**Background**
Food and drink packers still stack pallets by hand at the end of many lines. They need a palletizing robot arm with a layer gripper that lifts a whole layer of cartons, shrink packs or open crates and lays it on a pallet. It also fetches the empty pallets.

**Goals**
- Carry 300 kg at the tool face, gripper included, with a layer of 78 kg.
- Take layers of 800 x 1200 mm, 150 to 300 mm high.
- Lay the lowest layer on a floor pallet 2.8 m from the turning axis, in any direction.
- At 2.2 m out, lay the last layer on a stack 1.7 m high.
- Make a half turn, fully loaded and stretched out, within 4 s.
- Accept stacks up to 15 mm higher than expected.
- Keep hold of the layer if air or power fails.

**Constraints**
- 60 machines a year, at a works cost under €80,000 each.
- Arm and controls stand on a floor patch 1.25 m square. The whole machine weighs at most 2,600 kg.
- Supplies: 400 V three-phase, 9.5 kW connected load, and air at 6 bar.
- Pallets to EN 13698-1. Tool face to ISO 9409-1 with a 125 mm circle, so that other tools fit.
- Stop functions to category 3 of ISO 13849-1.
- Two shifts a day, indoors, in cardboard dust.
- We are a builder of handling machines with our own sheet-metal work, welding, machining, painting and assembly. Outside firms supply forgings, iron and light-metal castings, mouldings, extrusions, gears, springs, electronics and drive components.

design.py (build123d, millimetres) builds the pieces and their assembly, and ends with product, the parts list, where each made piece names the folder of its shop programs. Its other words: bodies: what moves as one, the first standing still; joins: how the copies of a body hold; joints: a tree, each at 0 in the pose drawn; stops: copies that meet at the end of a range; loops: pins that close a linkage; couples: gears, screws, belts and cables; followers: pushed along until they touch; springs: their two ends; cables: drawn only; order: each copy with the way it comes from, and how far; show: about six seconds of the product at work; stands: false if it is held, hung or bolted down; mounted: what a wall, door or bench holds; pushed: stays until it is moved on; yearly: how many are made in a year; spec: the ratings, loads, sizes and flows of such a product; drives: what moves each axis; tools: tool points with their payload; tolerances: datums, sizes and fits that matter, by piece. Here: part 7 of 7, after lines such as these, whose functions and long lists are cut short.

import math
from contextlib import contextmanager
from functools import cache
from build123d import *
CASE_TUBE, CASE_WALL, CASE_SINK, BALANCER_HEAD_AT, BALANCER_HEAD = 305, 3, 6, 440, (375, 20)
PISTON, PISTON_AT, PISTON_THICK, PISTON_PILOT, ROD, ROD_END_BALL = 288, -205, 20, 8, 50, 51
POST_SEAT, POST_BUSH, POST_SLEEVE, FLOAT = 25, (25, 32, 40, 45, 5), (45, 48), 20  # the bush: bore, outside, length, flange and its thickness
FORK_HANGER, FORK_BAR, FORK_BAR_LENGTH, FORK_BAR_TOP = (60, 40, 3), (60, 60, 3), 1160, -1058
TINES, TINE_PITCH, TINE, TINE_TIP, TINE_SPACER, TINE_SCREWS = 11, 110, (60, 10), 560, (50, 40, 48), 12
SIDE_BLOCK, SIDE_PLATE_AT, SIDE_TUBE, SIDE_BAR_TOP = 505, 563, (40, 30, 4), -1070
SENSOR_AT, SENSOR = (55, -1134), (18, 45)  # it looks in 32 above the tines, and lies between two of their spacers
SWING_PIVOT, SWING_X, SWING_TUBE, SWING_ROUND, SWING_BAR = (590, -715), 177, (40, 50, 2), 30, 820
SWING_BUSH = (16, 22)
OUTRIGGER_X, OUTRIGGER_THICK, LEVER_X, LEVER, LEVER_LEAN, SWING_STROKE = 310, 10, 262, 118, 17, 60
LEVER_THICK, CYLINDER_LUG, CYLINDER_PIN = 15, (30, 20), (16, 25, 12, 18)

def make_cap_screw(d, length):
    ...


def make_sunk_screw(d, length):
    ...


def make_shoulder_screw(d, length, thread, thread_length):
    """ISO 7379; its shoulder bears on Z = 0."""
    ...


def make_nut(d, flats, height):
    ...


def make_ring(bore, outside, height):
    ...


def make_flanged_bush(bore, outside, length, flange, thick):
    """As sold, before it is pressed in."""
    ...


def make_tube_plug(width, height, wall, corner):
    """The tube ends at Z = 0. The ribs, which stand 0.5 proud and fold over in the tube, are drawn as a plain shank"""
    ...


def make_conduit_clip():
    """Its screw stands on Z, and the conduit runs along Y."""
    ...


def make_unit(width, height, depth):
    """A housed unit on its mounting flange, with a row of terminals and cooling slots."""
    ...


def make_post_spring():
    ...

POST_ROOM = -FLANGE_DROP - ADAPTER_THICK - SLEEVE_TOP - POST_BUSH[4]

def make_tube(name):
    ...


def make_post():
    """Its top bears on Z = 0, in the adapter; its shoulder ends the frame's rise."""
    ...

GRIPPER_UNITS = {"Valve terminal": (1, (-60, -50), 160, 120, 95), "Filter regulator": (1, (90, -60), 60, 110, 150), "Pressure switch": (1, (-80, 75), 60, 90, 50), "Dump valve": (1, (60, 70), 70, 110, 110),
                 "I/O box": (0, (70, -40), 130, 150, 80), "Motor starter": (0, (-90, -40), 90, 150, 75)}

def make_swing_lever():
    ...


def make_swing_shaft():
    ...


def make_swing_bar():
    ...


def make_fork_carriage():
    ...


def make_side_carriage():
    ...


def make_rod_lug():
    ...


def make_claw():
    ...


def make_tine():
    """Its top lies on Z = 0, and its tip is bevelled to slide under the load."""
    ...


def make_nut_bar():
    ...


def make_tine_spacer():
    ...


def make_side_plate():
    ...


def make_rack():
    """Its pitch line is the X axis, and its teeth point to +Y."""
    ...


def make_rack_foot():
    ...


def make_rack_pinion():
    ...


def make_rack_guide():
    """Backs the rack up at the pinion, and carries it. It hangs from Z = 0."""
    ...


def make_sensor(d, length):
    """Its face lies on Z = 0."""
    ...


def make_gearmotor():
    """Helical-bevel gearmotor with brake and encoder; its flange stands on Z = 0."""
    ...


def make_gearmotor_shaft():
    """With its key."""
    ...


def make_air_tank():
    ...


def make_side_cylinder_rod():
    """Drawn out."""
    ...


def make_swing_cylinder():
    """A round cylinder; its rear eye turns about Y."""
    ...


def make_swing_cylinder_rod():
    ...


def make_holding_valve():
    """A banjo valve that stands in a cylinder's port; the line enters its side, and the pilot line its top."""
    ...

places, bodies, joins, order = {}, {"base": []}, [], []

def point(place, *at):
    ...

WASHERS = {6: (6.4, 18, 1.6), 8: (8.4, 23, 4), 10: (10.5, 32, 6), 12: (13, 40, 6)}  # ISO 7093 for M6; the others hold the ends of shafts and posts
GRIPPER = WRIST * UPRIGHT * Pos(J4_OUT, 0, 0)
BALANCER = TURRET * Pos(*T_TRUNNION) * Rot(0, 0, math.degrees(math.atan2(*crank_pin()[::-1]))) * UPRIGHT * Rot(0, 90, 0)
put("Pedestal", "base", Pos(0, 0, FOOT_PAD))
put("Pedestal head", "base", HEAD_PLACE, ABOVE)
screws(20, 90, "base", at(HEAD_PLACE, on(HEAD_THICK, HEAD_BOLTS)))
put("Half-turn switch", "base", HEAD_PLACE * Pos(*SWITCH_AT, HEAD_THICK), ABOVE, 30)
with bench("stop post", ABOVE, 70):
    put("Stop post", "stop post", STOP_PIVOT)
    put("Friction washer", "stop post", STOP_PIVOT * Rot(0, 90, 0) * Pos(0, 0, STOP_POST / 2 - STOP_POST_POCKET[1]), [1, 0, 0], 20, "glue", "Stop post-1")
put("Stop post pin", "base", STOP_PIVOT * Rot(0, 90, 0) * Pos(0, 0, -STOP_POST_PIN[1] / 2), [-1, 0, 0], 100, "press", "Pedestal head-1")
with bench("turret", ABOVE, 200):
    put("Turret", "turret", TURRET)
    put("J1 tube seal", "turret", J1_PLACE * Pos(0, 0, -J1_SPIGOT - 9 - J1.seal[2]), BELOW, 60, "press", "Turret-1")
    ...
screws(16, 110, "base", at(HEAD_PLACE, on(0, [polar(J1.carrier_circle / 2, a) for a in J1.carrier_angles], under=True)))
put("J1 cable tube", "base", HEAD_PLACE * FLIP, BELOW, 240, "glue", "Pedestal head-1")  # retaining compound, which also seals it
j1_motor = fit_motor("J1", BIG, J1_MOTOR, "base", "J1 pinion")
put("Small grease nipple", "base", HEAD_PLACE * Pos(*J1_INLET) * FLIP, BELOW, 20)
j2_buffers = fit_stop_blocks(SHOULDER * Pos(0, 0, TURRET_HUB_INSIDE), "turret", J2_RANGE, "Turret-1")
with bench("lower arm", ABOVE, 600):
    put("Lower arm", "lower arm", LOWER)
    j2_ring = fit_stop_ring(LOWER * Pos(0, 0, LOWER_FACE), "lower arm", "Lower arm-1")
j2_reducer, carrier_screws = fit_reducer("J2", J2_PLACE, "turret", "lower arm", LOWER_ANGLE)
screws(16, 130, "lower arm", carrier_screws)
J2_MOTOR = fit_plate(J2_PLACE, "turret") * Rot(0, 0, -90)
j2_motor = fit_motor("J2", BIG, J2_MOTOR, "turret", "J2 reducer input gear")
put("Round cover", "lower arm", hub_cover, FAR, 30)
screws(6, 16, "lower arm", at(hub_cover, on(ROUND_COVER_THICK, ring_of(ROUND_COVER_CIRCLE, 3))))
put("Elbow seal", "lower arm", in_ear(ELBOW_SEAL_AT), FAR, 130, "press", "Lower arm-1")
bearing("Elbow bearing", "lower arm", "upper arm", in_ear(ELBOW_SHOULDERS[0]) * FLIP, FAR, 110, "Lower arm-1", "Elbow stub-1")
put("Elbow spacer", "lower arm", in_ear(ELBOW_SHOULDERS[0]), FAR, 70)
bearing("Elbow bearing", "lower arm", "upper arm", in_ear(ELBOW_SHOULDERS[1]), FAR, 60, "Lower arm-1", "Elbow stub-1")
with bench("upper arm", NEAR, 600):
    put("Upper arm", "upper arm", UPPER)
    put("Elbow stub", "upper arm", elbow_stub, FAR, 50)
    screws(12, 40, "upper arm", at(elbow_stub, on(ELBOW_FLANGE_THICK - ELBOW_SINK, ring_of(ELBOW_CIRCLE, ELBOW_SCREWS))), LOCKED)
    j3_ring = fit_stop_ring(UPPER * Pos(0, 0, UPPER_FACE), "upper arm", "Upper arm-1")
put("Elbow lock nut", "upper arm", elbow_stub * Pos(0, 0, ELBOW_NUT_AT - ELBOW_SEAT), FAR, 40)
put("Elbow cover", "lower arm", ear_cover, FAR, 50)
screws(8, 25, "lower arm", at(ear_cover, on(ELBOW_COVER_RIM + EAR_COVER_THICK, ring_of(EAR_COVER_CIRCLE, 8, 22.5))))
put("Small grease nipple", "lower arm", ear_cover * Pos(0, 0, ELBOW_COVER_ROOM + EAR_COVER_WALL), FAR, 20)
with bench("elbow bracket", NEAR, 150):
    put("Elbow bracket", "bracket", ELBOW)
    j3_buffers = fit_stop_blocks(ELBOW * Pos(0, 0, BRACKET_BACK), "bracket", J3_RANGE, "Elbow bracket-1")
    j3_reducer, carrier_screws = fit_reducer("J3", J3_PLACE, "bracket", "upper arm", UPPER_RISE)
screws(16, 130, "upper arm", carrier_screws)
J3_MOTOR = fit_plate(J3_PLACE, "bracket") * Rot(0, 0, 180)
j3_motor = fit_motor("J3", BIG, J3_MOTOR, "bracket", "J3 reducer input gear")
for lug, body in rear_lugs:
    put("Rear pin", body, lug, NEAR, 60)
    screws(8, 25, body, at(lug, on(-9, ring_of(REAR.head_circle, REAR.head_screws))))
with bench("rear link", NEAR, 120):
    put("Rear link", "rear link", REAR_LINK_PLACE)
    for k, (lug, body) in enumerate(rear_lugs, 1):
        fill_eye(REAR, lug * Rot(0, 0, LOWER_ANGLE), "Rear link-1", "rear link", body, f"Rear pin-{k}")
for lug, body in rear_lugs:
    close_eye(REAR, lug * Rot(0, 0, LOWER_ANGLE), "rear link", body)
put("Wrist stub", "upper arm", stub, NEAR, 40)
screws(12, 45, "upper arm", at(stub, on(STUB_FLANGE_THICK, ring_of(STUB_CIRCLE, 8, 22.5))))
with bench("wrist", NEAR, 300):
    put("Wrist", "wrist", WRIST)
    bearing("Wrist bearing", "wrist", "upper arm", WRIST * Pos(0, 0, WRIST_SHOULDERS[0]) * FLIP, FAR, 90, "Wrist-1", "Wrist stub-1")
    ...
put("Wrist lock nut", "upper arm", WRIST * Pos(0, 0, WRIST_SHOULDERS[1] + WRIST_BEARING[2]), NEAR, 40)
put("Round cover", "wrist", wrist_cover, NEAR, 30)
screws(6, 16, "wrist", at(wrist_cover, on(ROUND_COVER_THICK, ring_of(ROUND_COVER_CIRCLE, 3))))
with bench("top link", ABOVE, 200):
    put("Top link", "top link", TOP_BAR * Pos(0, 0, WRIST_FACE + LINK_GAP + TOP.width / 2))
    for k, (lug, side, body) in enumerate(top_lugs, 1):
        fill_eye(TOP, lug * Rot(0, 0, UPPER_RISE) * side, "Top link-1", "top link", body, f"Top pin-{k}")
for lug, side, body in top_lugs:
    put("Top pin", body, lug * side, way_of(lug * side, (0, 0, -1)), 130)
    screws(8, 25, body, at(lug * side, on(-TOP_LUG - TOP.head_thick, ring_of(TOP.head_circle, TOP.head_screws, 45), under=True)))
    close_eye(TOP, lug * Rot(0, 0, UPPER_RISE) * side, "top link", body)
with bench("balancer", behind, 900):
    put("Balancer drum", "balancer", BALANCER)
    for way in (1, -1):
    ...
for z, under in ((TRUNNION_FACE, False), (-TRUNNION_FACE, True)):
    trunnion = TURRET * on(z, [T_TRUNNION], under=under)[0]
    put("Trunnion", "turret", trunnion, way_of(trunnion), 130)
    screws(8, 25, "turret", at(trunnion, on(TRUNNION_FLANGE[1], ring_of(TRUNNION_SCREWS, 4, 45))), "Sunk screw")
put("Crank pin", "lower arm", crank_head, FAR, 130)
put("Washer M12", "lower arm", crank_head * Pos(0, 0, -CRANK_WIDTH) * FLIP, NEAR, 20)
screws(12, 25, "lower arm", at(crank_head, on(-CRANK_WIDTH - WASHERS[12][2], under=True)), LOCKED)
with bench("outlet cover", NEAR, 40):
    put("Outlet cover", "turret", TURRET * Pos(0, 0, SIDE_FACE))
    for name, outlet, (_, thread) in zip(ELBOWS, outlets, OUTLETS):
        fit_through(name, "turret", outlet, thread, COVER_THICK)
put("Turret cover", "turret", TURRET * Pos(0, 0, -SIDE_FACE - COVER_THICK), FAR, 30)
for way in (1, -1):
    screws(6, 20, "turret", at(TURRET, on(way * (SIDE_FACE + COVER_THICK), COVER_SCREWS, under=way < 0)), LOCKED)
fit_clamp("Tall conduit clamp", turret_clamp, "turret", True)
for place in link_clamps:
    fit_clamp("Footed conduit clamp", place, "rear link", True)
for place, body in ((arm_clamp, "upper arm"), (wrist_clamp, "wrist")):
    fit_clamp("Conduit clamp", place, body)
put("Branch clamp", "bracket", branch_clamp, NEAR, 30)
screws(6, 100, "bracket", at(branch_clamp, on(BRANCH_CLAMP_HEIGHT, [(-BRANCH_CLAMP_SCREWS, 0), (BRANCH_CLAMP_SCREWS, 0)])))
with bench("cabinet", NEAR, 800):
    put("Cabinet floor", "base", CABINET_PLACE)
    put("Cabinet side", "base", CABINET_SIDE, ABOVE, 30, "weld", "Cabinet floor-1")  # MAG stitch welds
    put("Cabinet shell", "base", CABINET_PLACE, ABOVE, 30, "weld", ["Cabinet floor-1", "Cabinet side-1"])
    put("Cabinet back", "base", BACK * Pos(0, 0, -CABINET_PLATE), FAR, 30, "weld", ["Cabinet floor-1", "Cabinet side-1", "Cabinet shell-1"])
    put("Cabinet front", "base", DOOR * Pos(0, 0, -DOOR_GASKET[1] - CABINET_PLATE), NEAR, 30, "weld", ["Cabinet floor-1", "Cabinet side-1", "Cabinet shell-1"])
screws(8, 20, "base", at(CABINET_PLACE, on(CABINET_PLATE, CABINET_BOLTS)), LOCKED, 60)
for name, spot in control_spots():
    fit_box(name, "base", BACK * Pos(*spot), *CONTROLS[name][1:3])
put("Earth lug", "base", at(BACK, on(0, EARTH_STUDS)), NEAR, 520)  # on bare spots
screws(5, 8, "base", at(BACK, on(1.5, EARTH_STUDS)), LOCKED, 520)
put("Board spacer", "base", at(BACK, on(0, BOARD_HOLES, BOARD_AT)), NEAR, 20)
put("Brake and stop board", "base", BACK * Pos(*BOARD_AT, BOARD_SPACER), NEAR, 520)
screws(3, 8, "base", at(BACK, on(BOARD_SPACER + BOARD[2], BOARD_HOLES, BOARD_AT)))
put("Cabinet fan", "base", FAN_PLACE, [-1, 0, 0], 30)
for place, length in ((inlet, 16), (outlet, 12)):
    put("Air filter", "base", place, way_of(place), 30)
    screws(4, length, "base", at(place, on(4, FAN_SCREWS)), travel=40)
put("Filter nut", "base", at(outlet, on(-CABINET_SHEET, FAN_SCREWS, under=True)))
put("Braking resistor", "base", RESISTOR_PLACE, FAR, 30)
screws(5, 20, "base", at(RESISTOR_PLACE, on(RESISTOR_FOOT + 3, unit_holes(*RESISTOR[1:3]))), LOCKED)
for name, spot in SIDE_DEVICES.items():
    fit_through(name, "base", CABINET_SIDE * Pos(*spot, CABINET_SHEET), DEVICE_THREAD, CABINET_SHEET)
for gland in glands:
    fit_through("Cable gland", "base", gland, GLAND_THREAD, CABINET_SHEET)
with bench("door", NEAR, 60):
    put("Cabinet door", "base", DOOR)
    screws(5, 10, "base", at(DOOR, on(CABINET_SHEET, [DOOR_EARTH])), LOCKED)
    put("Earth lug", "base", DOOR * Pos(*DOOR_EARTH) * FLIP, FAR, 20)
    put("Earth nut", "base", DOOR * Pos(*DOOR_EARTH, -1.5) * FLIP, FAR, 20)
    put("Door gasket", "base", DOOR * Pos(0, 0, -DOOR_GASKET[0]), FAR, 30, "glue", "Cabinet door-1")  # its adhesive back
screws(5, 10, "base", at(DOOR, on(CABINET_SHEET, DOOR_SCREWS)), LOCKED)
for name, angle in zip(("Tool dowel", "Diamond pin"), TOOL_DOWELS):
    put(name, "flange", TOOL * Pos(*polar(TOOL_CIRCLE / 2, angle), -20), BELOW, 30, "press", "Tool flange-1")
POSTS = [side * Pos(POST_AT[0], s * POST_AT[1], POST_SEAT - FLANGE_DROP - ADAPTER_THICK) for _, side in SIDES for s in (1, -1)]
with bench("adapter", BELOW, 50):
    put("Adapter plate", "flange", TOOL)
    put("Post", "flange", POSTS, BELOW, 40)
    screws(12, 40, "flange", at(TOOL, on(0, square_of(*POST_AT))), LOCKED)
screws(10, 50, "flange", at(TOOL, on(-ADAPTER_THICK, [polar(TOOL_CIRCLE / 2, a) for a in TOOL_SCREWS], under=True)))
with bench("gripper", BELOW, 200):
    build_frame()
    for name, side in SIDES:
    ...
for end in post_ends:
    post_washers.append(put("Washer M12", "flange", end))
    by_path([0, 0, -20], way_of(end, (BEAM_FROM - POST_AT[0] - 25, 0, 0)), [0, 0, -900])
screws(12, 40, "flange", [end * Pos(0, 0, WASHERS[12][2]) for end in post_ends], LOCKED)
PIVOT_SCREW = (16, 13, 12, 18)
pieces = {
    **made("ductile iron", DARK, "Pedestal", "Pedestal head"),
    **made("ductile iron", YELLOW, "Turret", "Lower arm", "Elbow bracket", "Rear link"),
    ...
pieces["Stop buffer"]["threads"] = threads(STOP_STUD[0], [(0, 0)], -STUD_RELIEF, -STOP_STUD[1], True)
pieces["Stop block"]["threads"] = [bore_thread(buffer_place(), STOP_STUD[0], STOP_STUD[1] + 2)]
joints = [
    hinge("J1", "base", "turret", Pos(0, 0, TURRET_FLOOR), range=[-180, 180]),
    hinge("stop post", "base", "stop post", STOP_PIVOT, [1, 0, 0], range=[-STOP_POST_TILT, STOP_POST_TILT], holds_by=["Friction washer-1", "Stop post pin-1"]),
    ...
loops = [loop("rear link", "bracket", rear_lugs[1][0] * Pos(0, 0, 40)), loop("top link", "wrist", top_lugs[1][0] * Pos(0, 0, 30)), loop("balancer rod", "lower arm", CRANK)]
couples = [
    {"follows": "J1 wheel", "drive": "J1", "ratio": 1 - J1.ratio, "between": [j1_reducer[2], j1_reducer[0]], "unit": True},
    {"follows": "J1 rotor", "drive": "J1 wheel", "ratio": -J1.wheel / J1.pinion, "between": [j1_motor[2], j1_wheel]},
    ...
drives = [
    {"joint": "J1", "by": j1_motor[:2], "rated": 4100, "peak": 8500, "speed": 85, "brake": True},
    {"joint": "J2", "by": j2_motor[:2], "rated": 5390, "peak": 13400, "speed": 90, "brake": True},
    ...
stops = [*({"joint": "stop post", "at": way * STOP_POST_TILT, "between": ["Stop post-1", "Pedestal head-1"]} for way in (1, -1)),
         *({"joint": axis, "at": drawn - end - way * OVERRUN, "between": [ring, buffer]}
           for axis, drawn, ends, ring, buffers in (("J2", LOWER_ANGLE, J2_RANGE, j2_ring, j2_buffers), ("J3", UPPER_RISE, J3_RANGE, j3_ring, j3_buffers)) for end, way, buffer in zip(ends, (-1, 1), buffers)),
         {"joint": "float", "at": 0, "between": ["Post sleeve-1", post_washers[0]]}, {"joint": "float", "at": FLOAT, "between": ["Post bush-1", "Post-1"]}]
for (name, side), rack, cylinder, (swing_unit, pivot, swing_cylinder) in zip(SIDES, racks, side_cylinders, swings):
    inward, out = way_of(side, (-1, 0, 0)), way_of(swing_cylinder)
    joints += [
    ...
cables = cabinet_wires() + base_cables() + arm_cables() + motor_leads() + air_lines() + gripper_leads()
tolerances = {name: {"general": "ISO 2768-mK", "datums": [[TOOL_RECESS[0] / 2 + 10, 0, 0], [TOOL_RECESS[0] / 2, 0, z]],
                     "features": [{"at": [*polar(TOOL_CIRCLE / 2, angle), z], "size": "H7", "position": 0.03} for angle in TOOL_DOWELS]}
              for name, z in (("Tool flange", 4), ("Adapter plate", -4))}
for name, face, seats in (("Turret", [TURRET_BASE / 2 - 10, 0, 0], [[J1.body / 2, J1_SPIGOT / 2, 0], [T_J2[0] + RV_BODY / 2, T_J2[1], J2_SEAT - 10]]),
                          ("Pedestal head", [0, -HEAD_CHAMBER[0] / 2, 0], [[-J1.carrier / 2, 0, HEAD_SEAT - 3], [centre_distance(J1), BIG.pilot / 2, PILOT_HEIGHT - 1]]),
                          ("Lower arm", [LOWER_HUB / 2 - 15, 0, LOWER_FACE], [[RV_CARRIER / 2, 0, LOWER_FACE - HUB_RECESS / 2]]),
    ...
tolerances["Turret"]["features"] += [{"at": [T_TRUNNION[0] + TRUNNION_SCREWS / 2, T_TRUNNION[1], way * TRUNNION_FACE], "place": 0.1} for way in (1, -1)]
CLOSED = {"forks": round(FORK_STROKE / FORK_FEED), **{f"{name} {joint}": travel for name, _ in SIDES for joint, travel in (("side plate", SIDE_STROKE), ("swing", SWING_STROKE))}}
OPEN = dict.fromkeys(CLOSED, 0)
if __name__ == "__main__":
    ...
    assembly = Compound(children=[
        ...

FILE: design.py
        *[place * make_side_cylinder_rod() for place in places["Side cylinder rod"]],  # Side cylinder rod
        *[place * make_side_carriage() for place in places["Side carriage"]],  # Side carriage
        *[place * make_rod_lug() for place in places["Rod lug"]],  # Rod lug
        *[place * make_tube("Side hanger") for place in places["Side hanger"]],  # Side hanger
        *[place * make_tube("Side bar") for place in places["Side bar"]],  # Side bar
        *[place * make_tube_plug(*SIDE_TUBE, 2 * SIDE_TUBE[2]) for place in places["Side bar plug"]],  # Side bar plug
        *[place * make_nut(12, 19, 10) for place in places["Rod nut"]],  # Rod nut
        *[place * make_side_plate() for place in places["Side plate"]],  # Side plate
        *[place * make_sensor(*SENSOR) for place in places["Layer sensor"]],  # Layer sensor
        *[place * make_nut(18, 24, 4) for place in places["Sensor nut"]],  # Sensor nut
        *[place * make_conduit_clip() for place in places["Conduit clip"]],  # Conduit clip
        *[place * make_fork_carriage() for place in places["Fork carriage"]],  # Fork carriage
        *[place * make_tube("Fork hanger") for place in places["Fork hanger"]],  # Fork hanger
        *[place * make_tube("Fork bar") for place in places["Fork bar"]],  # Fork bar
        *[place * make_tube("Hook post") for place in places["Hook post"]],  # Hook post
        *[place * make_claw() for place in places["Pallet claw"]],  # Pallet claw
        *[place * make_nut_bar() for place in places["Nut bar"]],  # Nut bar
        *[place * make_tube_plug(*FORK_BAR, 2 * FORK_BAR[2]) for place in places["Square plug"]],  # Square plug
        *[place * make_tine_spacer() for place in places["Tine spacer"]],  # Tine spacer
        *[place * make_tine() for place in places["Tine"]],  # Tine
        *[place * make_rack_foot() for place in places["Rack foot"]],  # Rack foot
        *[place * make_rack() for place in places["Rack"]],  # Rack
        *[place * make_gearmotor() for place in places["Fork gearmotor"]],  # Fork gearmotor
        *[place * make_gearmotor_shaft() for place in places["Fork gearmotor shaft"]],  # Fork gearmotor shaft
        *[place * make_rack_pinion() for place in places["Rack pinion"]],  # Rack pinion
        *[place * make_air_tank() for place in places["Air tank"]],  # Air tank
        *[place * make_rack_guide() for place in places["Rack guide"]],  # Rack guide
        *[place * make_ring(*WASHERS[6]) for place in places["Washer M6"]],  # Washer M6
        *[place * make_flanged_bush(*SWING_BUSH, OUTRIGGER_THICK, 28, 2) for place in places["Swing bush"]],  # Swing bush
        *[place * make_swing_shaft() for place in places["Swing shaft"]],  # Swing shaft
        *[place * make_tube("Swing arm") for place in places["Swing arm"]],  # Swing arm
        *[place * make_tube("Swing leg") for place in places["Swing leg"]],  # Swing leg
        *[place * make_swing_bar() for place in places["Swing bar"]],  # Swing bar
        *[place * make_swing_lever() for place in places["Swing lever"]],  # Swing lever
        *[place * make_tube_plug(SWING_ROUND, SWING_ROUND, 2, SWING_ROUND / 2) for place in places["Round plug"]],  # Round plug
        *[place * make_shoulder_screw(*PIVOT_SCREW) for place in places["Swing pivot screw"]],  # Swing pivot screw
        *[place * make_swing_cylinder() for place in places["Swing cylinder"]],  # Swing cylinder
        *[place * make_swing_cylinder_rod() for place in places["Swing cylinder rod"]],  # Swing cylinder rod
        *[place * make_holding_valve() for place in places["Holding valve"]],  # Holding valve
        *[place * make_shoulder_screw(*CYLINDER_PIN) for place in places["Cylinder pin"]],  # Cylinder pin
        *[place * make_unit(*GRIPPER_UNITS["Valve terminal"][2:]) for place in places["Valve terminal"]],  # Valve terminal
        *[place * make_unit(*GRIPPER_UNITS["Filter regulator"][2:]) for place in places["Filter regulator"]],  # Filter regulator
        *[place * make_unit(*GRIPPER_UNITS["Pressure switch"][2:]) for place in places["Pressure switch"]],  # Pressure switch
        *[place * make_unit(*GRIPPER_UNITS["Dump valve"][2:]) for place in places["Dump valve"]],  # Dump valve
        *[place * make_unit(*GRIPPER_UNITS["I/O box"][2:]) for place in places["I/O box"]],  # I/O box
        *[place * make_unit(*GRIPPER_UNITS["Motor starter"][2:]) for place in places["Motor starter"]],  # Motor starter
        *[place * make_post_spring() for place in places["Post spring"]],  # Post spring
        *[place * make_post() for place in places["Post"]],  # Post
        *[place * make_cap_screw(20, 90) for place in places["Cap screw M20x90"]],  # Cap screw M20x90
        *[place * make_cap_screw(12, 50) for place in places["Cap screw M12x50"]],  # Cap screw M12x50
        *[place * make_cap_screw(8, 45) for place in places["Cap screw M8x45"]],  # Cap screw M8x45
        *[place * make_cap_screw(16, 70) for place in places["Cap screw M16x70"]],  # Cap screw M16x70
        *[place * make_cap_screw(16, 110) for place in places["Cap screw M16x110"]],  # Cap screw M16x110
        *[place * make_cap_screw(5, 70) for place in places["Cap screw M5x70"]],  # Cap screw M5x70
        *[place * make_cap_screw(6, 55) for place in places["Cap screw M6x55"]],  # Cap screw M6x55
        *[place * make_cap_screw(4, 10) for place in places["Thread lock screw M4x10"]],  # Thread lock screw M4x10
        *[place * make_cap_screw(3, 8) for place in places["Cap screw M3x8"]],  # Cap screw M3x8
        *[place * make_cap_screw(3, 10) for place in places["Thread lock screw M3x10"]],  # Thread lock screw M3x10
        *[place * make_cap_screw(4, 12) for place in places["Cap screw M4x12"]],  # Cap screw M4x12
        *[place * make_cap_screw(10, 25) for place in places["Thread lock screw M10x25"]],  # Thread lock screw M10x25
        *[place * make_cap_screw(12, 40) for place in places["Thread lock screw M12x40"]],  # Thread lock screw M12x40
        *[place * make_cap_screw(16, 130) for place in places["Cap screw M16x130"]],  # Cap screw M16x130
        *[place * make_cap_screw(12, 75) for place in places["Cap screw M12x75"]],  # Cap screw M12x75
        *[place * make_cap_screw(6, 16) for place in places["Cap screw M6x16"]],  # Cap screw M6x16
        *[place * make_cap_screw(16, 40) for place in places["Cap screw M16x40"]],  # Cap screw M16x40
        *[place * make_sunk_screw(10, 35) for place in places["Sunk screw M10x35"]],  # Sunk screw M10x35
        *[place * make_cap_screw(8, 25) for place in places["Cap screw M8x25"]],  # Cap screw M8x25
        *[place * make_cap_screw(6, 20) for place in places["Thread lock screw M6x20"]],  # Thread lock screw M6x20
        *[place * make_cap_screw(12, 45) for place in places["Cap screw M12x45"]],  # Cap screw M12x45
        *[place * make_cap_screw(5, 35) for place in places["Cap screw M5x35"]],  # Cap screw M5x35
        *[place * make_cap_screw(10, 80) for place in places["Cap screw M10x80"]],  # Cap screw M10x80
        *[place * make_cap_screw(8, 30) for place in places["Cap screw M8x30"]],  # Cap screw M8x30
        *[place * make_cap_screw(4, 55) for place in places["Cap screw M4x55"]],  # Cap screw M4x55
        *[place * make_cap_screw(4, 40) for place in places["Cap screw M4x40"]],  # Cap screw M4x40
        *[place * make_cap_screw(8, 20) for place in places["Thread lock screw M8x20"]],  # Thread lock screw M8x20
        *[place * make_cap_screw(8, 30) for place in places["Thread lock screw M8x30"]],  # Thread lock screw M8x30
        *[place * make_cap_screw(8, 70) for place in places["Cap screw M8x70"]],  # Cap screw M8x70
        *[place * make_cap_screw(4, 12) for place in places["Thread lock screw M4x12"]],  # Thread lock screw M4x12
        *[place * make_cap_screw(20, 50) for place in places["Thread lock screw M20x50"]],  # Thread lock screw M20x50
        *[place * make_sunk_screw(8, 25) for place in places["Sunk screw M8x25"]],  # Sunk screw M8x25
        *[place * make_cap_screw(12, 25) for place in places["Thread lock screw M12x25"]],  # Thread lock screw M12x25
        *[place * make_cap_screw(8, 100) for place in places["Cap screw M8x100"]],  # Cap screw M8x100
        *[place * make_cap_screw(4, 16) for place in places["Cap screw M4x16"]],  # Cap screw M4x16
        *[place * make_cap_screw(5, 20) for place in places["Thread lock screw M5x20"]],  # Thread lock screw M5x20
        *[place * make_cap_screw(6, 25) for place in places["Thread lock screw M6x25"]],  # Thread lock screw M6x25
        *[place * make_cap_screw(6, 100) for place in places["Cap screw M6x100"]],  # Cap screw M6x100

        *[place * make_cap_screw(5, 8) for place in places["Thread lock screw M5x8"]],  # Thread lock screw M5x8
        *[place * make_cap_screw(5, 8) for place in places["Nylon patch screw M5x8"]],  # Nylon patch screw M5x8
        *[place * make_cap_screw(5, 10) for place in places["Thread lock screw M5x10"]],  # Thread lock screw M5x10
        *[place * make_cap_screw(10, 50) for place in places["Cap screw M10x50"]],  # Cap screw M10x50
        *[place * make_cap_screw(6, 30) for place in places["Cap screw M6x30"]],  # Cap screw M6x30
        *[place * make_sunk_screw(4, 10) for place in places["Sunk screw M4x10"]],  # Sunk screw M4x10
        *[place * make_sunk_screw(8, 70) for place in places["Sunk screw M8x70"]],  # Sunk screw M8x70
        *[place * make_cap_screw(6, 50) for place in places["Thread lock screw M6x50"]],  # Thread lock screw M6x50
    ])

product = {
    "name": "Four-axis palletizing robot arm with layer gripper",
    "yearly": 60,
    "pieces": pieces,
    "bodies": bodies,
    "joins": joins,
    "joints": joints,
    "loops": loops,
    "couples": couples,
    "stops": stops,
    "followers": [{"joint": "stop post", "between": ["Stop post-1", "Limit dog-1"], "pushed": True}],
    "drives": drives,
    # The arm is rated 300 kg with its tool; the gripper as drawn takes 222 of them.
    "tools": [{"on": "Tine-6", "at": point(GRIPPER, TINE_TIP + 30, 0, FORK_BAR_TOP - FORK_BAR[1] - TINE_SPACER[2]), "payload_kg": 78}],
    "springs": [{"copy": copy, "from": ["balancer rod", point(BALANCER, 0, 0, PISTON_AT + rise)], "to": ["balancer", point(BALANCER, 0, 0, BALANCER_HEAD_AT)]}
                for copy, rise in (("Balancer spring-1", 0), ("Middle balancer spring-1", PISTON_PILOT), ("Inner balancer spring-1", 2 * PISTON_PILOT))]
               + [{"copy": f"Post spring-{k}", "from": ["gripper", point(post, 0, 0, -POST_SEAT - POST_ROOM)], "to": ["flange", point(post, 0, 0, -POST_SEAT)]} for k, post in enumerate(POSTS, 1)],
    "cables": cables,
    "order": order,
    "show": [{"move": {"J1": -35, "J2": 32, "J3": 50, "J4": -35}, "seconds": 1.3}, {"move": CLOSED, "seconds": 0.9}, {"move": {"J2": 15, "J3": 15}, "seconds": 0.8},
             {"move": {"J1": 55, "J2": 45, "J3": 42, "J4": 55}, "seconds": 1.4}, {"move": OPEN, "seconds": 0.9}, {"move": {"J1": 0, "J2": 0, "J3": 0, "J4": 0}, "seconds": 1.3}],
    "tolerances": tolerances,
    "stands": False,
    "mounted": ["Pedestal-1"],
    "spec": {"grams": 2162000, "volts": 400, "watts": 9500},
}
